We rent long-range FPV quadcopters to film crews and flying schools, and most come back from a season with at least one hard landing behind them. We need a bare 7-inch FPV quadcopter frame; our own staff fit the motors, electronics, camera and battery.

1. Volume: 3,000 frames a year.
2. Motors: four of the 2807 size, 35 mm across and about 65 g, each pulling up to 20 N. Each mounts with four M3 screws on a 19 mm circle, and its shaft end needs 7 mm clear.
3. Propellers: 7-inch (178 mm), with at least 15 mm between neighbouring discs.
4. Camera: 19 mm wide, in the nose. It must see at least 90 degrees across with no propeller in the picture.
5. Electronics: a flight stack up to 25 mm tall on a 30.5 mm square (M3), and a video transmitter on a 30.5 mm (M3) or 20 mm (M2) square.
6. Battery: up to 0.9 kg, strapped on top. The frame must hold it in a 5 g pull-out.
7. Hard landings: an upward knock of 100 N at the tip of any arm must not break the frame.
8. Repair: a broken arm is replaced in the field with one pocket tool, leaving the boards and the other arms in place. We don't want separate left and right spares, and a tired technician must not be able to bolt an arm in upside down.
9. Mass: 220 g at most, without our equipment.
10. Size: it must fit a case bay of 340 x 270 x 55 mm, without propellers.
11. Environment: wet grass, grit and constant motor vibration. No edge may cut wires or straps.
12. The maker is a CNC sheet-cutting shop. It has no moulds, and one person assembles each frame at a bench without jigs.

The designer's answer:

## What loads the frame

In flight each motor lifts 20 N at the end of its arm. The battery presses on the roof with 0.9 kg x 9.81 x 5 = 44 N. The 100 N knock is five times a motor's pull and acts further out, so it governs the strength of the arms. Thrust governs their stiffness: I allow a motor to rise 1 mm, which tilts its rotor by less than 1 degree.

## Getting the propellers out of the picture

The camera sits on the centre line, 117 mm ahead of the middle of the frame. The view is measured in plan, to the edge of the front discs.

| Layout, 309 mm diagonals | Free view | Verdict |
|---|---|---|
| True X, motors at ±109, ±109 | 80° | misses 90° |
| Front motors out and back: ±122.5, 98 ahead; rear ±116, 98 behind | 106° | chosen |

The second is the "deadcat" layout. Its closest discs are those on the same side: 196 - 178 = 18 mm apart. The price is a longer rear arm. Its motor is 118 mm from its outer screw, against 92 mm in front, so the rear arm sets the sections.

## Arms that come off singly

A bottom plate cut in one piece with its four arms has the fewest joints, but one broken arm scraps it and the boards must come off. I use four separate arms, clamped between a clamp plate and a main plate. All four lie in the same slot, which keeps the rotor axes parallel.

Each arm has two M3 screws of its own. Left and right roots meet on the centre line, where each has half a notch round a shared centre screw. That screw stops the arm in place as it slides in.

One shape serves both sides when turned over. Neither kind fits upside down:

- A front root is cut along the centre line, 10.5 degrees off square to its arm. Wrong side up, it reaches about 2 mm across the centre line, so the opposite root blocks it once that arm is in. With both front arms off, that alone would let the first in upside down, so its inner hole, and the holes in line with it in all three plates, lie 1.6 mm off the axis, toward the tail: turned over, the arm's hole misses by 3.2 mm. Swung round its outer screw to close that gap, the root runs into the centre screw.
- A rear arm's inner hole lies 1.6 mm off its axis, and its heel has a spur. Wrong side up, the spur lies over the centre screw.

## How thick an arm

The shank tapers from 14.6 to 11.9 mm. The weakest section is at the rear arm's outer screw: 13.9 mm less a 3.2 mm hole.

- Knock, 28 mm beyond the rotor axis: 100 N x 146 mm / (10.7 x 6² / 6 mm³) = about 230 MPa. Carbon-epoxy twill bears 600 MPa in bending.
- Rise at 20 N, from the plates' edge 109 mm inboard, 13 mm mean width, 55 GPa: 20 x 109³ / (3 x 55,000 x 234) = 0.7 mm.

A 5 mm arm would see about 330 MPa in the knock, and would rise 1.2 mm. So the arms are 6 mm thick.

Aluminium 7075 is strong enough too. But the carbon pieces weigh about 156 g, and 156 x 2.81 / 1.55 + 31 g of hardware = 314 g, far over the 220 g limit.

The knock levers the arm about the edge of the main plate, 8.8 mm beyond the outer screw. That loads a rear arm's inner screw with up to 100 x 137 / 34.5 = 400 N, and a front one's, which sits closer to that edge, with up to 100 x 111 / 26.4 = 420 N. Tightened to 0.8 N m, an M3 screw clamps with about 0.8 / (0.2 x 0.003) = 1,300 N, so that screw holds. The edge of the main plate takes the 420 N and the knock, 520 N in all, and its strength there is to be tested.

## Floor, roof and bay

The main plate is the floor and the top plate carries the battery. Eight bought standoffs, 30 mm long, leave 5 mm over the tallest stack. The nose pair has 20 mm between its collars for the 19 mm camera.

With the battery's 44 N at the middle of the longest span, 84 mm, the roof's two 6.6 mm side rails see about 70 MPa.

| Piece | No. | Material | Process | What that asks of the shape |
|---|---|---|---|---|
| Main, clamp and top plates | 1 each | T300 3K twill carbon-epoxy, 2.5 mm | routed from sheet, both faces | windows with corners of 1.2 mm or more, slots 2.2 mm wide for a 2 mm cutter |
| Front arm, rear arm | 2 each | same sheet, 6 mm | routed, fibres along the shank | both faces finished, as either may lie on top |
| Standoff M3 x 30 | 8 | aluminium 6061-T6, anodised | bought | - |
| Press nut M3 | 6 | A4 stainless steel | bought | 4.2 mm sharp-edged hole |
| Button screws M3 x 16, M3 x 12, M3 x 8 | 4, 6, 12 | A4 stainless steel | bought | lead-in where each enters |

Flat pieces need no moulds, and at 3,000 frames a year there is no case for buying any.

## Wires, straps and boards

Motor wires run along the tops of the arms and enter the bay through its open sides. Carbon would chafe them, so outlines, windows, slots and the three tie holes have a 0.3 mm chamfer. Tie slots and holes hold wires at the nose and tail. M3 x 16 screws would stand 4 mm above the six press nuts, four of them beside the motor wires. The screws there are M3 x 12 and end flush: clamp plate 2.5 + arm 6 + main plate 2.5 + flange 1 = 12 mm.

The stack's screws go in from below, through 6 mm holes in the clamp plate. Between the front and rear arms the 6 mm slot is open at the sides, so a battery strap can pass under the main plate. Both lower plates are notched for it.

## One loose piece at a time

1. Press six nuts into the top of the main plate.
2. Hang the clamp plate on the two centre screws, one turn slack. The slot is then 6.5 mm high.
3. Slide in each arm until its notch meets the centre screw, then run in its outer screw. Front arms slide along their own axis, rear arms square to the centre line.
4. Add the middle standoffs, each with its screw from below.
5. Square the arms, then tighten all ten arm screws with medium threadlocker.
6. Add the end standoffs and the top plate.

To change an arm, its two screws come out and the centre screw is slackened one turn. The inner screw also holds the foot of a standoff, which stays hanging from the top plate. A 2 mm hexagon key fits every frame screw.

## Check against the brief

| Need | Verdict |
|---|---|
| 1 Volume | 3,000 sets by routing; machine time not costed |
| 2 Motors | met: M3 on a 19 mm circle, 8 mm centre hole for the 7 mm needed; 0.7 mm rise with the root taken as rigid |
| 3 Disc gap | met: 18 mm against 15 |
| 4 Camera | view met: 106° against 90°; the frame has no camera bracket, so the fitter adds one on the nose standoffs |
| 5 Electronics | met: 30 mm bay for a 25 mm stack, all three hole squares |
| 6 Battery | roof met at about 70 MPa against 600; grip of the straps to be tested |
| 7 Knock | to be tested: the arms see 230 MPa against 600, but that leaves out the stress peak at the screw hole, and the plates' bending at the arm roots is not proven; both must be worked out before release |
| 8 Repair | met for the frame's own screws: one key, two kinds of arm, and neither fits upside down; your motor screws must take the same 2 mm key, and refitted screws need fresh threadlocker |
| 9 Mass | met: 198 g specified; the pieces add up to about 187 g, against 220 g |
| 10 Case | met: 305 x 242 x 47 mm over the screw heads, in a bay of 340 x 270 x 55 mm |
| 11 Environment | edges met: outlines, windows, slots and tie holes chamfered, screw ends flush with their nuts; screws and nuts of A4 stainless steel; screw locking, seizing and rust to be tested, as are arm changes with grit in the slot and the aluminium standoffs, which can corrode against carbon and would then have to be stainless |
| 12 Shop | met: flat pieces, no jig |

Weak spots I accept or leave open:

- A lens wider than 106 degrees can catch the front propellers.
- With its motor, a rear arm rings at about 110 Hz, which is 6,600 rpm. The motors pass through that speed, so this stays open: the shaking must be measured with propellers on, and the arm's section changed if it loosens screws or spoils the picture.
- Screw play lets a rear motor sit about 0.8 mm out of place, hence the squaring before the screws are tightened.
- The nose screws have only 1.3 mm of sheet beside them, the price of a narrow nose round a 19 mm camera.
- An arm's two screws differ in length, and the M3 x 16 belongs in the inner hole. Swapped, the M3 x 12 reaches only 1 mm into the standoff and can strip it; the other then stands 4 mm above its nut, which shows the mistake.
- Blackened steel against carbon would rust in wet grass, so the screws and press nuts are A4 stainless steel. It is weaker and can seize thread on thread, so screws stay wear items, and the 0.8 N m and repeated arm changes have to be tested on it.
- Carbon sheet must be brought in before release. Fit samples may be cut from phenolic laminate but must not fly: the knock's 230 MPa is about twice what phenolic bears.

design.py (build123d, millimetres) builds the pieces and their assembly, and ends with product, the parts list, where each made piece names the folder of its shop programs. Its other words: bodies: what moves as one, the first standing still; joins: how the copies of a body hold; joints: a tree, each at 0 in the pose drawn; after: joints that move first; holds_by: the pair that keeps a setting, or hand, or load; lifted: off the floor for this move; order: each copy with the way it comes from, and how far; show: about six seconds of the product at work; comes_out: pulls right out; carries: the load of its use; yearly: how many are made in a year; spec: the ratings, loads, sizes and flows of such a product; tools: tool points with their payload.

FILE: design.py
"""7-inch deadcat FPV quadcopter frame: four carbon arms clamped between two plates, under a top plate on eight standoffs."""

from math import cos, radians, sin, tan

from build123d import *


# The nose points to -y; the origin lies midway between the two motor rows.
# An outline is a list of corners (x, y, radius).

# Layers
PLATE_T = 2.5
ARM_T = 6
STANDOFF_L = 30
EDGE_BREAK = 0.3  # chamfer on every routed edge: it spares wires and straps, and leads an arm in between the plates

# Screws: ISO 7380 M3 button heads
# Each is set at 0.8 N m with medium threadlocker against the motors' shaking; the threads are listed dry
SCREW_D = 3
SCREW_PITCH = 0.5
SHORT_SCREW_L = 8
MEDIUM_SCREW_L = 12  # ends flush with a press nut, clear of the motor wires
LONG_SCREW_L = 16
HEAD_D = 5.7
HEAD_H = 1.65
HEAD_RIM = 0.25
SOCKET_AF = 2
SOCKET_DEPTH = 1.2
M3_HOLE = 3.2  # ISO 273 fine: 0.2 of play
M2_HOLE = 2.2
LEAD_IN = 0.3  # where a screw enters a hole

# Press nuts: the knurl's teeth cut 0.15 a side into the drilled hole, the flange stops on the plate
NUT_D = 5.6
NUT_H = 1
NUT_SHANK_D = 4.2
NUT_SHANK_L = 2
NUT_KNURL_D = 4.5  # over the teeth

# Standoffs: the stock stepped kind, with a diamond knurl on each collar
COLLAR_D = 6
COLLAR_L = 6
WAIST_D = 5
END_RELIEF = 0.3  # the knurl stands back from the end face
KNURL_TEETH = 16
KNURL_ROWS = 6
KNURL_DEPTH = 0.2
THREAD_DEPTH = 7.5

# Rotor axes of the +x side, and the arms' angles from +x
FRONT_MOTOR = (122.5, -98)
REAR_MOTOR = (116, 98)
FRONT_ANGLE = -10.5
REAR_ANGLE = 45


def on_arm(motor, angle, x):
    """The point of an arm's centre line at x."""
    return (x, motor[1] + (x - motor[0]) * tan(radians(angle)))


def beside(point, angle, along, across):
    """The point that lies along and across an arm from another."""
    a = radians(angle)
    return (point[0] + along * cos(a) - across * sin(a), point[1] + along * sin(a) + across * cos(a))


def both_sides(*points):
    return [(side * x, y) for x, y in points for side in (1, -1)]


# Screw places of the +x side
NUT_X = 32.5
POST_X = 15.5
POST_SHIFT = 1.6  # off the front arm's axis, toward the tail: turned over, the arm's hole misses by 3.2
FRONT_NUT = on_arm(FRONT_MOTOR, FRONT_ANGLE, NUT_X)
REAR_NUT = on_arm(REAR_MOTOR, REAR_ANGLE, NUT_X)
FRONT_KEY = on_arm(FRONT_MOTOR, FRONT_ANGLE, 0)  # a screw on the centre line keys each pair of roots
REAR_KEY = (0, -10.5)
NOSE_POST = (13, -117)  # 20 clear between the collars, for a 19 mm micro camera
FRONT_POST = on_arm(beside(FRONT_MOTOR, FRONT_ANGLE, 0, POST_SHIFT), FRONT_ANGLE, POST_X)
REAR_POST = (POST_X, -4.8)
TAIL_POST = (10, 79.5)
NUTS = [*both_sides(FRONT_NUT, REAR_NUT), FRONT_KEY, REAR_KEY]
MIDDLE_POSTS = both_sides(FRONT_POST, REAR_POST)
END_POSTS = both_sides(NOSE_POST, TAIL_POST)

# Arms: the origin is the rotor axis, +x points to the tip
MOTOR_PCD = 19  # 2807 motor base: four M3 on a 19 mm circle
SHAFT_HOLE = 8
ROOT_HALF = 7.3
ROOT_GAP = 0.2  # takes the router's tolerance; the play of the screws lets a pair of roots butt
ROOT_R = 1
HEEL_R = 6
SPUR = (14, -23.5, 2)  # on the rear arm's heel, in the frame: wrong side up it meets the centre screw
PAD = [(-19, 5.9, 14), (-8.3, 12.6, 6), (0, 10.6, 9), (7.4, 12.5, 6), (17.5, 7.3, 40)]  # from the neck outward
SPEAR = (41.5, 0, 4.6)
SPEAR_WINDOW = [(11, -5, 1.8), (23, 0, 2.1), (11, 5, 1.8)]

# Plates
PLATE_L = 204
NOSE_Y = -121
TAIL_Y = NOSE_Y + PLATE_L
BODY_HALF = 16
NOSE_HALF = 13.8
TAIL_HALF = 13.5
FORK_X = 6.5
EAR_HALF = 19
EAR_FLAT = 4
EAR_FOOT = 8
WAIST_HALF = 21
STRAP_HALF = 19
STRAP_FLAT = 8
STRAP_FOOT = 10.5
BAY_HALF = 20
BAY_NECK_HALF = 17.5
LOBE_REACH = 8.8  # beyond the nut: 83 across the lobes
LOBE_HALF = 7.3
LOBE_R = 6
CLAMP_FRONT_HALF = 4.5  # the clamp plate stands back from the front arms' leading edges
CLAMP_FRONT_R = 3.5
CLAMP_REAR_Y = 3
WEB_START = 3  # where the web to the tail bay leaves the rear lobe's end
CAMERA_NOTCH_X = 10.3
NOSE_FLARE = [(BODY_HALF, -110, 6), (NOSE_HALF, -105.5, 8)]
TOP_NOSE = [
    (0, -110.4, 14), (7.3, -112.4, 6), (CAMERA_NOTCH_X, NOSE_POST[1], 6), (CAMERA_NOTCH_X, NOSE_Y, 1),
    (BODY_HALF, NOSE_Y, 1), *NOSE_FLARE, (NOSE_HALF, -93.5, 8), (BODY_HALF, -89.5, 5),
]
TOP_TAIL = [(BODY_HALF, 52, 6), (TAIL_HALF, 56, 6), (TAIL_HALF, TAIL_Y, 2), (FORK_X, TAIL_Y, 2), (FORK_X, 73.2, 6.4)]
MAIN_NOSE = [(7.5, -118.5, 3), (10, NOSE_Y, 3), (BODY_HALF, NOSE_Y, 2), *NOSE_FLARE]
MAIN_TAIL = [
    (BAY_NECK_HALF, 26.5, 18), (BAY_NECK_HALF, 47, 5), (BAY_HALF, 51.5, 5), (BAY_HALF, 59.5, 15),
    (13, TAIL_Y, 2.5), (7.5, TAIL_Y, 2), (5, 78, 3),
]

# Seats for the builder's electronics
STACK_Y = -41.5
VIDEO_Y = 36
STACK_PITCH = 30.5  # flight controller standard, 30.5 x 30.5 for M3
MINI_PITCH = 20  # video transmitter standard, 20 x 20 for M2
STACK_ACCESS_D = 6  # passes the heads of the stack screws
NOSE_HOLE_Y = -96.5  # a round port between two curved tie slots, behind the camera
NOSE_HOLE_D = 9
ARC_SLOT_R = 8.8
ARC_SLOT_ANGLE = 52
SLOT_W = 2.2
TIE_SLOT = (6, 67.5)
TIE_SLOT_L = 12
TIE_HOLES = [*both_sides((14.2, 59.5)), (0, NOSE_HOLE_Y + ARC_SLOT_R)]

# Windows: one motif about the crossing of two webs, drawn for its +y half
WINDOW_X = 9.4
WINDOW_R = 1.2
SIDE_WINDOW = [(3.9, 0, 2), (WINDOW_X, -8.4, WINDOW_R), (WINDOW_X, 8.4, WINDOW_R)]
FAN_WINDOW = [(0, 2.1, WINDOW_R), (5.2, 10.1, WINDOW_R), (0, 11.5, 10), (-5.2, 10.1, WINDOW_R)]
WING_WINDOW = [(2.3, 15.3, WINDOW_R), (WINDOW_X, 13.9, WINDOW_R), (WINDOW_X, 26.1, WINDOW_R)]
BIG_WINDOW = [(0, 20, WINDOW_R), (6.4, 30, WINDOW_R), (0, 31.8, 12), (-6.4, 30, WINDOW_R)]
WEB_WINDOW = [(19.8, 11.3, 1.5), (28.5, 20, 1.5), (19.8, 26.4, 1.5)]
# A group: y of the crossing, the windows toward the tail, the windows toward the nose
TOP_GROUPS = [
    (66.3, "side", "fan wing big"),
    (8.2, "side fan wing", "fan wing"),
    (-15, "", "fan wing big"),
    (-74.3, "side fan wing", "fan"),
]
STACK_GROUP = (STACK_Y, "side fan wing", "fan wing")
MAIN_GROUPS = [(VIDEO_Y, "side fan wing", "fan wing big"), STACK_GROUP, (-90, "", "wing")]

# Heights: the frame stands on the heads of its lower screws
CLAMP_Z = HEAD_H
ARM_Z = CLAMP_Z + PLATE_T
MAIN_Z = ARM_Z + ARM_T
BAY_Z = MAIN_Z + PLATE_T
TOP_Z = BAY_Z + STANDOFF_L
ROOF_Z = TOP_Z + PLATE_T

# Loads in flight, and the change of an arm
THRUST = 20  # N, of one 2807 motor with a 7-inch propeller
BATTERY_KG = 0.9
PULL_OUT_G = 5
KNOCK = 100
KNOCK_REACH = 28  # beyond the rotor axis
KNOCK_AT = beside(REAR_MOTOR, REAR_ANGLE, KNOCK_REACH, 0)
SCREW_OUT = 360 * (LONG_SCREW_L - PLATE_T + 0.5) / SCREW_PITCH  # degrees, until the longer one's tip is below the arm
SCREW_SLACK = 360  # degrees: the centre screw lets go of the roots by 0.5, and stays in its nut
ARM_FREE = {"outer screw": SCREW_OUT, "inner screw": SCREW_OUT, "centre screw": SCREW_SLACK}
ARM_OUT = 50
FRONT_WAY = [*beside((0, 0), FRONT_ANGLE, 1, 0), 0]

# Plates and arms are released in this sheet only: 55 GPa and 600 MPa in bending, 1.55 g/cm3, fibres along each piece.
# A rear arm then rises 0.7 mm at full thrust, rings at about 110 Hz with its motor, and sees 230 MPa at its outer screw
# under the knock; the frame weighs 187 g.
SHEET = "T300 3K twill carbon-epoxy"
LAMINATE = {"material": "phenolic laminate", "stands_for": SHEET, "finish": "#1b1c1e plastic"}
STAINLESS = {"material": "A4 stainless steel", "finish": "stainless steel"}
UP, DOWN = [0, 0, 1], [0, 0, -1]


def rounded(corners):
    """A polygon with a radius at each corner: straights and tangent arcs."""
    points = [Vector(x, y) for x, y, _ in corners]
    bends = []
    for before, corner, after, (_, _, radius) in zip(points[-1:] + points, points, points[1:] + points, corners):
        way_in, way_out = (corner - before).normalized(), (after - corner).normalized()
        setback = radius * tan(radians(way_in.get_angle(way_out)) / 2)
        bends.append((corner - way_in * setback, corner + way_out * setback, way_in))
    with BuildSketch() as shape:
        with BuildLine():
            for (start, end, way_in), following in zip(bends, bends[1:] + bends):
                TangentArc(start, end, tangent=way_in)
                Line(end, following[0])
        make_face()
    return shape.sketch


def flipped(corners, x_side=1, y_side=1):
    """Corners mirrored in x or y, still running anticlockwise."""
    return [(x * x_side, y * y_side, r) for x, y, r in corners][:: x_side * y_side]


def symmetric(half):
    """A plate's outline from the corners of its +x half, nose first."""
    return rounded(half + flipped([c for c in half if c[0]], x_side=-1))


def windows(groups):
    """Rounded triangles that leave X-shaped webs."""
    motif = {
        "side": [SIDE_WINDOW, flipped(SIDE_WINDOW, x_side=-1)],
        "fan": [FAN_WINDOW],
        "wing": [WING_WINDOW, flipped(WING_WINDOW, x_side=-1)],
        "big": [BIG_WINDOW],
    }
    with BuildSketch() as pattern:
        for y, aft, ahead in groups:
            shapes = [w for name in aft.split() for w in motif[name]]
            shapes += [flipped(w, y_side=-1) for name in ahead.split() for w in motif[name]]
            with Locations((0, y)):
                add([rounded(corners) for corners in shapes])
    return pattern.sketch


def along_arm(nut, angle, across, x=None, y=None):
    """The point at x, or at y, on an edge that runs beside an arm's centre line: ahead of it (-) or behind (+)."""
    start = beside(nut, angle, 0, across)
    if x is None:
        x = start[0] + (y - start[1]) / tan(radians(angle))
    return on_arm(start, angle, x)


def sandwich_side():
    """The corners that both lower plates share: front lobe, waist with its strap notch, rear lobe."""
    return [
        (*beside(FRONT_NUT, FRONT_ANGLE, LOBE_REACH, LOBE_HALF), LOBE_R),
        (*along_arm(FRONT_NUT, FRONT_ANGLE, LOBE_HALF, x=WAIST_HALF), 18),
        (WAIST_HALF, STACK_Y - STRAP_FOOT, 3),
        (STRAP_HALF, STACK_Y - STRAP_FLAT, 3),
        (STRAP_HALF, STACK_Y + STRAP_FLAT, 3),
        (WAIST_HALF, STACK_Y + STRAP_FOOT, 3),
        (*along_arm(REAR_NUT, REAR_ANGLE, -LOBE_HALF, x=WAIST_HALF), 16),
        (*beside(REAR_NUT, REAR_ANGLE, LOBE_REACH, -LOBE_HALF), LOBE_R),
    ]


def ear(y):
    """The top plate's widening round a middle standoff."""
    return [(BODY_HALF, y - EAR_FOOT, 5), (EAR_HALF, y - EAR_FLAT, 5), (EAR_HALF, y + EAR_FLAT, 5), (BODY_HALF, y + EAR_FOOT, 5)]


def screw_holes(points, z, down=True):
    """M3 clearance holes with a lead-in at height z, for screws that go down or up."""
    with Locations(*[Location((x, y, z), (0 if down else 180, 0, 0)) for x, y in points]):
        CounterSinkHole(M3_HOLE / 2, M3_HOLE / 2 + LEAD_IN, counter_sink_angle=90)


def break_edges(plate):
    chamfer(plate.edges().filter_by(Plane.XY), EDGE_BREAK)


def make_top_plate():
    half = [*TOP_NOSE, *ear(FRONT_POST[1]), *ear(REAR_POST[1]), *TOP_TAIL]
    with BuildPart() as plate:
        with BuildSketch():
            add(symmetric(half))
            add(windows(TOP_GROUPS), mode=Mode.SUBTRACT)
        extrude(amount=PLATE_T)
        break_edges(plate)
        screw_holes(MIDDLE_POSTS + END_POSTS, PLATE_T)
    return plate.part


def make_main_plate():
    half = [
        *MAIN_NOSE,
        (*along_arm(FRONT_NUT, FRONT_ANGLE, -LOBE_HALF, x=NOSE_HALF), 9),
        (*beside(FRONT_NUT, FRONT_ANGLE, LOBE_REACH, -LOBE_HALF), LOBE_R),
        *sandwich_side(),
        (*beside(REAR_NUT, REAR_ANGLE, LOBE_REACH, WEB_START), LOBE_R),
        *MAIN_TAIL,
    ]
    with BuildPart() as plate:
        with BuildSketch():
            add(symmetric(half))
            add(windows(MAIN_GROUPS), mode=Mode.SUBTRACT)
            for side in (1, -1):
                add(rounded(flipped(WEB_WINDOW, x_side=side)), mode=Mode.SUBTRACT)
            with Locations((0, NOSE_HOLE_Y)):
                Circle(NOSE_HOLE_D / 2, mode=Mode.SUBTRACT)
            for middle in (0, 180):
                with BuildLine(mode=Mode.PRIVATE) as spine:
                    CenterArc((0, NOSE_HOLE_Y), ARC_SLOT_R, middle - ARC_SLOT_ANGLE / 2, ARC_SLOT_ANGLE)
                SlotArc(spine.edge(), SLOT_W, mode=Mode.SUBTRACT)
            with Locations(*both_sides(TIE_SLOT)):
                SlotOverall(TIE_SLOT_L, SLOT_W, rotation=90, mode=Mode.SUBTRACT)
            with Locations(*TIE_HOLES):
                Circle(M2_HOLE / 2, mode=Mode.SUBTRACT)
        extrude(amount=PLATE_T)
        break_edges(plate)
        screw_holes(MIDDLE_POSTS + END_POSTS, 0, down=False)
        with Locations(*NUTS):
            Hole(NUT_SHANK_D / 2)  # left sharp, so that the knurl bites
        with Locations((0, STACK_Y), (0, VIDEO_Y)):
            with GridLocations(STACK_PITCH, STACK_PITCH, 2, 2):
                Hole(M3_HOLE / 2)
        with Locations((0, VIDEO_Y)):
            with GridLocations(MINI_PITCH, MINI_PITCH, 2, 2):
                Hole(M2_HOLE / 2)
    return plate.part


def make_clamp_plate():
    half = [
        (*along_arm(FRONT_NUT, FRONT_ANGLE, -CLAMP_FRONT_HALF, x=0), 30),
        (*beside(FRONT_NUT, FRONT_ANGLE, LOBE_REACH, -CLAMP_FRONT_HALF), CLAMP_FRONT_R),
        *sandwich_side(),
        (*beside(REAR_NUT, REAR_ANGLE, LOBE_REACH, LOBE_HALF), LOBE_R),
        (*along_arm(REAR_NUT, REAR_ANGLE, LOBE_HALF, y=CLAMP_REAR_Y), 12),
    ]
    with BuildPart() as plate:
        with BuildSketch():
            add(symmetric(half))
            add(windows([STACK_GROUP]), mode=Mode.SUBTRACT)
            with Locations((0, STACK_Y)):
                with GridLocations(STACK_PITCH, STACK_PITCH, 2, 2):
                    Circle(STACK_ACCESS_D / 2, mode=Mode.SUBTRACT)
        extrude(amount=PLATE_T)
        break_edges(plate)
        screw_holes(NUTS + MIDDLE_POSTS, 0, down=False)
    return plate.part


def arm(motor, angle, root, screws, key):
    """An arm of the +x side; turned over, it serves the other. Its root's corners, screws and key are given in the frame."""

    def local(point):
        return beside((0, 0), -angle, point[0] - motor[0], point[1] - motor[1])

    corners = [(*local(c), c[2]) for c in root] + [(x, -y, r) for x, y, r in PAD] + [SPEAR] + PAD[::-1]
    with BuildPart() as part:
        with BuildSketch():
            add(rounded(corners))
            add(rounded(SPEAR_WINDOW), mode=Mode.SUBTRACT)
            Circle(SHAFT_HOLE / 2, mode=Mode.SUBTRACT)
        extrude(amount=ARM_T)
        break_edges(part)
        with PolarLocations(MOTOR_PCD / 2, 4, start_angle=45):
            Hole(M3_HOLE / 2)
        screw_holes([local(p) for p in screws], ARM_T)
        screw_holes([local(p) for p in screws], 0, down=False)
        with Locations(local(key)):
            Hole(M3_HOLE / 2)  # half a notch round the centre screw
    return part.part


def make_front_arm():
    half = ROOT_HALF / cos(radians(FRONT_ANGLE))
    root = [(ROOT_GAP / 2, FRONT_KEY[1] + side * half, ROOT_R) for side in (1, -1)]
    return arm(FRONT_MOTOR, FRONT_ANGLE, root, [FRONT_NUT, FRONT_POST], FRONT_KEY)


def make_rear_arm():
    back, front = REAR_KEY[1] + ROOT_HALF, REAR_KEY[1] - ROOT_HALF
    root = [  # the heel turns square to the centre line
        (*along_arm(REAR_NUT, REAR_ANGLE, ROOT_HALF, y=back), HEEL_R),
        (ROOT_GAP / 2, back, ROOT_R),
        (ROOT_GAP / 2, front, ROOT_R),
        SPUR,
        (*along_arm(REAR_NUT, REAR_ANGLE, -ROOT_HALF, x=SPUR[0]), HEEL_R),
    ]
    return arm(REAR_MOTOR, REAR_ANGLE, root, [REAR_NUT, REAR_POST], REAR_KEY)


def make_standoff():
    collar, waist, middle = COLLAR_D / 2, WAIST_D / 2, STANDOFF_L / 2
    root, seat, row_pitch = collar - KNURL_DEPTH, collar - END_RELIEF, (COLLAR_L - END_RELIEF) / KNURL_ROWS
    with BuildPart() as post:
        for row in range(KNURL_ROWS + 1):
            star = [beside((0, 0), 180 * k / KNURL_TEETH, root if (k + row) % 2 else collar, 0) for k in range(2 * KNURL_TEETH)]
            with BuildSketch(Plane.XY.offset(END_RELIEF + row * row_pitch)):
                Polygon(*star, align=None)
        loft(ruled=True)
        with BuildSketch(Plane.XZ):
            Polygon((0, 0), (seat, 0), (seat, COLLAR_L), (waist, COLLAR_L + seat - waist), (waist, middle), (0, middle), align=None)
        revolve(axis=Axis.Z)
        with Locations(Rot(180, 0, 0)):
            CounterSinkHole(SCREW_D / 2, SCREW_D / 2 + LEAD_IN, THREAD_DEPTH, counter_sink_angle=90)
        mirror(about=Plane.XY.offset(middle))
    return post.part


def make_press_nut():
    # The shank is drawn at the root of its knurl, without the teeth that lie in the plate
    with BuildPart() as nut:
        Cylinder(NUT_D / 2, NUT_H, align=(Align.CENTER, Align.CENTER, Align.MIN))
        Cylinder(NUT_SHANK_D / 2, NUT_SHANK_L, align=(Align.CENTER, Align.CENTER, Align.MAX))
        chamfer(nut.edges().sort_by(Axis.Z)[0], LEAD_IN)
        chamfer(nut.edges().sort_by(Axis.Z)[-1], 0.2)
        Hole(SCREW_D / 2)
    return nut.part


def button_screw(length):
    shank, head, crown = SCREW_D / 2, HEAD_D / 2, 0.65 * SOCKET_AF
    with BuildPart() as screw:
        with BuildSketch(Plane.XZ):
            with BuildLine():
                Polyline(
                    (crown, HEAD_H), (0, HEAD_H), (0, -length), (shank - LEAD_IN, -length),
                    (shank, LEAD_IN - length), (shank, 0), (head, 0), (head, HEAD_RIM),
                )
                RadiusArc((head, HEAD_RIM), (crown, HEAD_H), -SCREW_D)
            make_face()
        revolve(axis=Axis.Z)
        with BuildSketch(Plane.XY.offset(HEAD_H)):
            RegularPolygon(SOCKET_AF / 2, 6, major_radius=False)
        extrude(amount=-SOCKET_DEPTH, mode=Mode.SUBTRACT)
    return screw.part


def make_short_screw():
    return button_screw(SHORT_SCREW_L)


def make_medium_screw():
    return button_screw(MEDIUM_SCREW_L)


def make_long_screw():
    return button_screw(LONG_SCREW_L)


def arm_places(motor, angle):
    """The +x arm, and the same piece turned over on the -x side."""
    return [Pos(*motor, ARM_Z) * Rot(0, 0, angle), Pos(-motor[0], motor[1], MAIN_Z) * Rot(0, 180, 0) * Rot(0, 0, angle)]


def copies(name, first, last):
    return [f"{name}-{k}" for k in range(first, last + 1)]


def m3_thread(start, end):
    return {"male": False, "d": SCREW_D, "pitch": SCREW_PITCH, "from": [0, 0, start], "to": [0, 0, end]}


def arm_screw(name, at):
    return {
        "name": name, "type": "screw", "on": "frame", "moves": name, "at": [*at, CLAMP_Z], "axis": DOWN,
        "pitch": SCREW_PITCH, "range": [0, SCREW_OUT], "comes_out": True, "lifted": True,
    }


def fit(piece, way, travel, screw):
    """Two steps of the order: a piece, and at once the screw that holds it."""
    return [{"put": [piece], "from": way, "travel": travel}, {"put": [screw], "from": DOWN, "travel": 25}]


if __name__ == "__main__":
    front_arm, rear_arm, standoff = make_front_arm(), make_rear_arm(), make_standoff()
    press_nut = make_press_nut()
    short_screw, medium_screw, long_screw = make_short_screw(), make_medium_screw(), make_long_screw()
    upward = Rot(180, 0, 0)
    assembly = Compound(children=[
        Pos(0, 0, MAIN_Z) * make_main_plate(),  # Main plate-1
        Pos(0, 0, CLAMP_Z) * make_clamp_plate(),  # Clamp plate-1
        Pos(0, 0, TOP_Z) * make_top_plate(),  # Top plate-1
        *[place * front_arm for place in arm_places(FRONT_MOTOR, FRONT_ANGLE)],  # Front arm
        *[place * rear_arm for place in arm_places(REAR_MOTOR, REAR_ANGLE)],  # Rear arm
        *[Pos(*p, BAY_Z) * standoff for p in MIDDLE_POSTS + END_POSTS],  # Standoff
        *[Pos(*p, BAY_Z) * press_nut for p in NUTS],  # Press nut
        *[Pos(*p, CLAMP_Z) * upward * medium_screw for p in NUTS],  # Arm screw
        *[Pos(*p, CLAMP_Z) * upward * long_screw for p in MIDDLE_POSTS],  # Long arm screw
        *[Pos(*p, MAIN_Z) * upward * short_screw for p in END_POSTS],  # Standoff screw
        *[Pos(*p, ROOF_Z) * short_screw for p in MIDDLE_POSTS + END_POSTS],  # Standoff screw
    ])

product = {
    "name": "7-inch deadcat FPV quadcopter frame",
    "yearly": 3000,
    "pieces": {
        "Main plate": {"folder": "main_plate", **LAMINATE},
        "Clamp plate": {"folder": "clamp_plate", **LAMINATE},
        "Top plate": {"folder": "top_plate", **LAMINATE},
        "Front arm": {"folder": "front_arm", **LAMINATE},
        "Rear arm": {"folder": "rear_arm", **LAMINATE},
        "Standoff": {
            "bought": f"knurled step standoff M3 x {STANDOFF_L}, female-female, collars {COLLAR_D}, waist {WAIST_D}",
            "material": "aluminium 6061-T6", "finish": "black anodised", "grams": 1.5,
            "threads": [m3_thread(0, THREAD_DEPTH), m3_thread(STANDOFF_L, STANDOFF_L - THREAD_DEPTH)],
        },
        "Press nut": {
            "bought": f"knurled press nut M3, flange {NUT_D} x {NUT_H}, knurl {NUT_KNURL_D} x {NUT_SHANK_L} for a {NUT_SHANK_D} hole",
            **STAINLESS, "grams": 0.25,
            "threads": [m3_thread(NUT_H, -NUT_SHANK_L)],
        },
        "Arm screw": {"bought": f"ISO7380 M3x{MEDIUM_SCREW_L}", **STAINLESS},
        "Long arm screw": {"bought": f"ISO7380 M3x{LONG_SCREW_L}", **STAINLESS},
        "Standoff screw": {"bought": f"ISO7380 M3x{SHORT_SCREW_L}", **STAINLESS},
    },
    # The frame is sold bare: no motor, board, cable or driven axis.
    # Nothing moves in flight. To change an arm, its own two screws come out and the centre screw is slackened.
    "bodies": {
        "frame": ["Main plate-1"], "arm": ["Front arm-1"],
        "outer screw": ["Arm screw-1"], "inner screw": ["Long arm screw-1"], "centre screw": ["Arm screw-5"],
    },
    "joints": [
        arm_screw("outer screw", FRONT_NUT),
        arm_screw("inner screw", FRONT_POST),
        arm_screw("centre screw", FRONT_KEY),
        {
            "name": "arm change", "type": "slide", "on": "frame", "moves": "arm", "at": [*FRONT_POST, ARM_Z],
            "axis": FRONT_WAY, "range": [0, ARM_OUT], "comes_out": True, "lifted": True,
            "after": ARM_FREE, "holds_by": ["Arm screw-1", "Front arm-1"],
        },
    ],
    "show": [
        {"move": ARM_FREE, "seconds": 1.5},
        {"move": {"arm change": ARM_OUT}, "seconds": 1.5},
        {"move": {"arm change": 0}, "seconds": 1.5},
        {"move": dict.fromkeys(ARM_FREE, 0), "seconds": 1.5},
    ],
    "tools": [{"on": "Top plate-1", "at": [0, 0, ROOF_Z], "payload_kg": BATTERY_KG}],
    "carries": [{"on": ["Top plate-1"], "newtons": round(BATTERY_KG * 9.81 * PULL_OUT_G)}],
    "joins": [[nut, "Main plate-1", "press"] for nut in copies("Press nut", 1, 6)],
    # No jig is needed, as only one piece is loose at a time. The two centre screws locate and clock the clamp plate; left
    # one turn slack, they let it hang 6.5 below the main plate. Each arm slides into that slot until its notch stops on a
    # centre screw, and gets its outer screw before the next comes. All ten are tightened once the middle standoffs are on.
    "order": [
        {"put": ["Main plate-1"]},
        {"put": copies("Press nut", 1, 6), "from": UP, "travel": 10},
        {"put": ["Clamp plate-1"], "from": DOWN, "travel": 15},
        {"put": copies("Arm screw", 5, 6), "from": DOWN, "travel": 25},
        *fit("Front arm-1", FRONT_WAY, ARM_OUT, "Arm screw-1"),
        *fit("Front arm-2", [-FRONT_WAY[0], FRONT_WAY[1], 0], ARM_OUT, "Arm screw-2"),
        *fit("Rear arm-1", [1, 0, 0], ARM_OUT, "Arm screw-3"),
        *fit("Rear arm-2", [-1, 0, 0], ARM_OUT, "Arm screw-4"),
        *[
            step
            for post, screw in zip(copies("Standoff", 1, 8), copies("Long arm screw", 1, 4) + copies("Standoff screw", 1, 4))
            for step in fit(post, UP, 15, screw)
        ],
        {"put": ["Top plate-1"], "from": UP, "travel": 15},
        {"put": copies("Standoff screw", 5, 12), "from": UP, "travel": 15},
    ],
    "spec": {
        "grams": 198,
        "size": [305, 245, ROOF_Z + HEAD_H],
        "mates": [["Main plate-1", f"holes {STACK_PITCH}"], ["Front arm-1", f"PCD {MOTOR_PCD}"], ["Rear arm-1", f"PCD {MOTOR_PCD}"]],
        "loads": [
            *[
                {"on": name, "newtons": THRUST, "way": UP, "at": [*at, MAIN_Z]}
                for name, at in zip(copies("Front arm", 1, 2) + copies("Rear arm", 1, 2), both_sides(FRONT_MOTOR, REAR_MOTOR))
            ],
            {"on": "Rear arm-1", "newtons": KNOCK, "way": UP, "at": [*KNOCK_AT, ARM_Z]},
        ],
    },
}
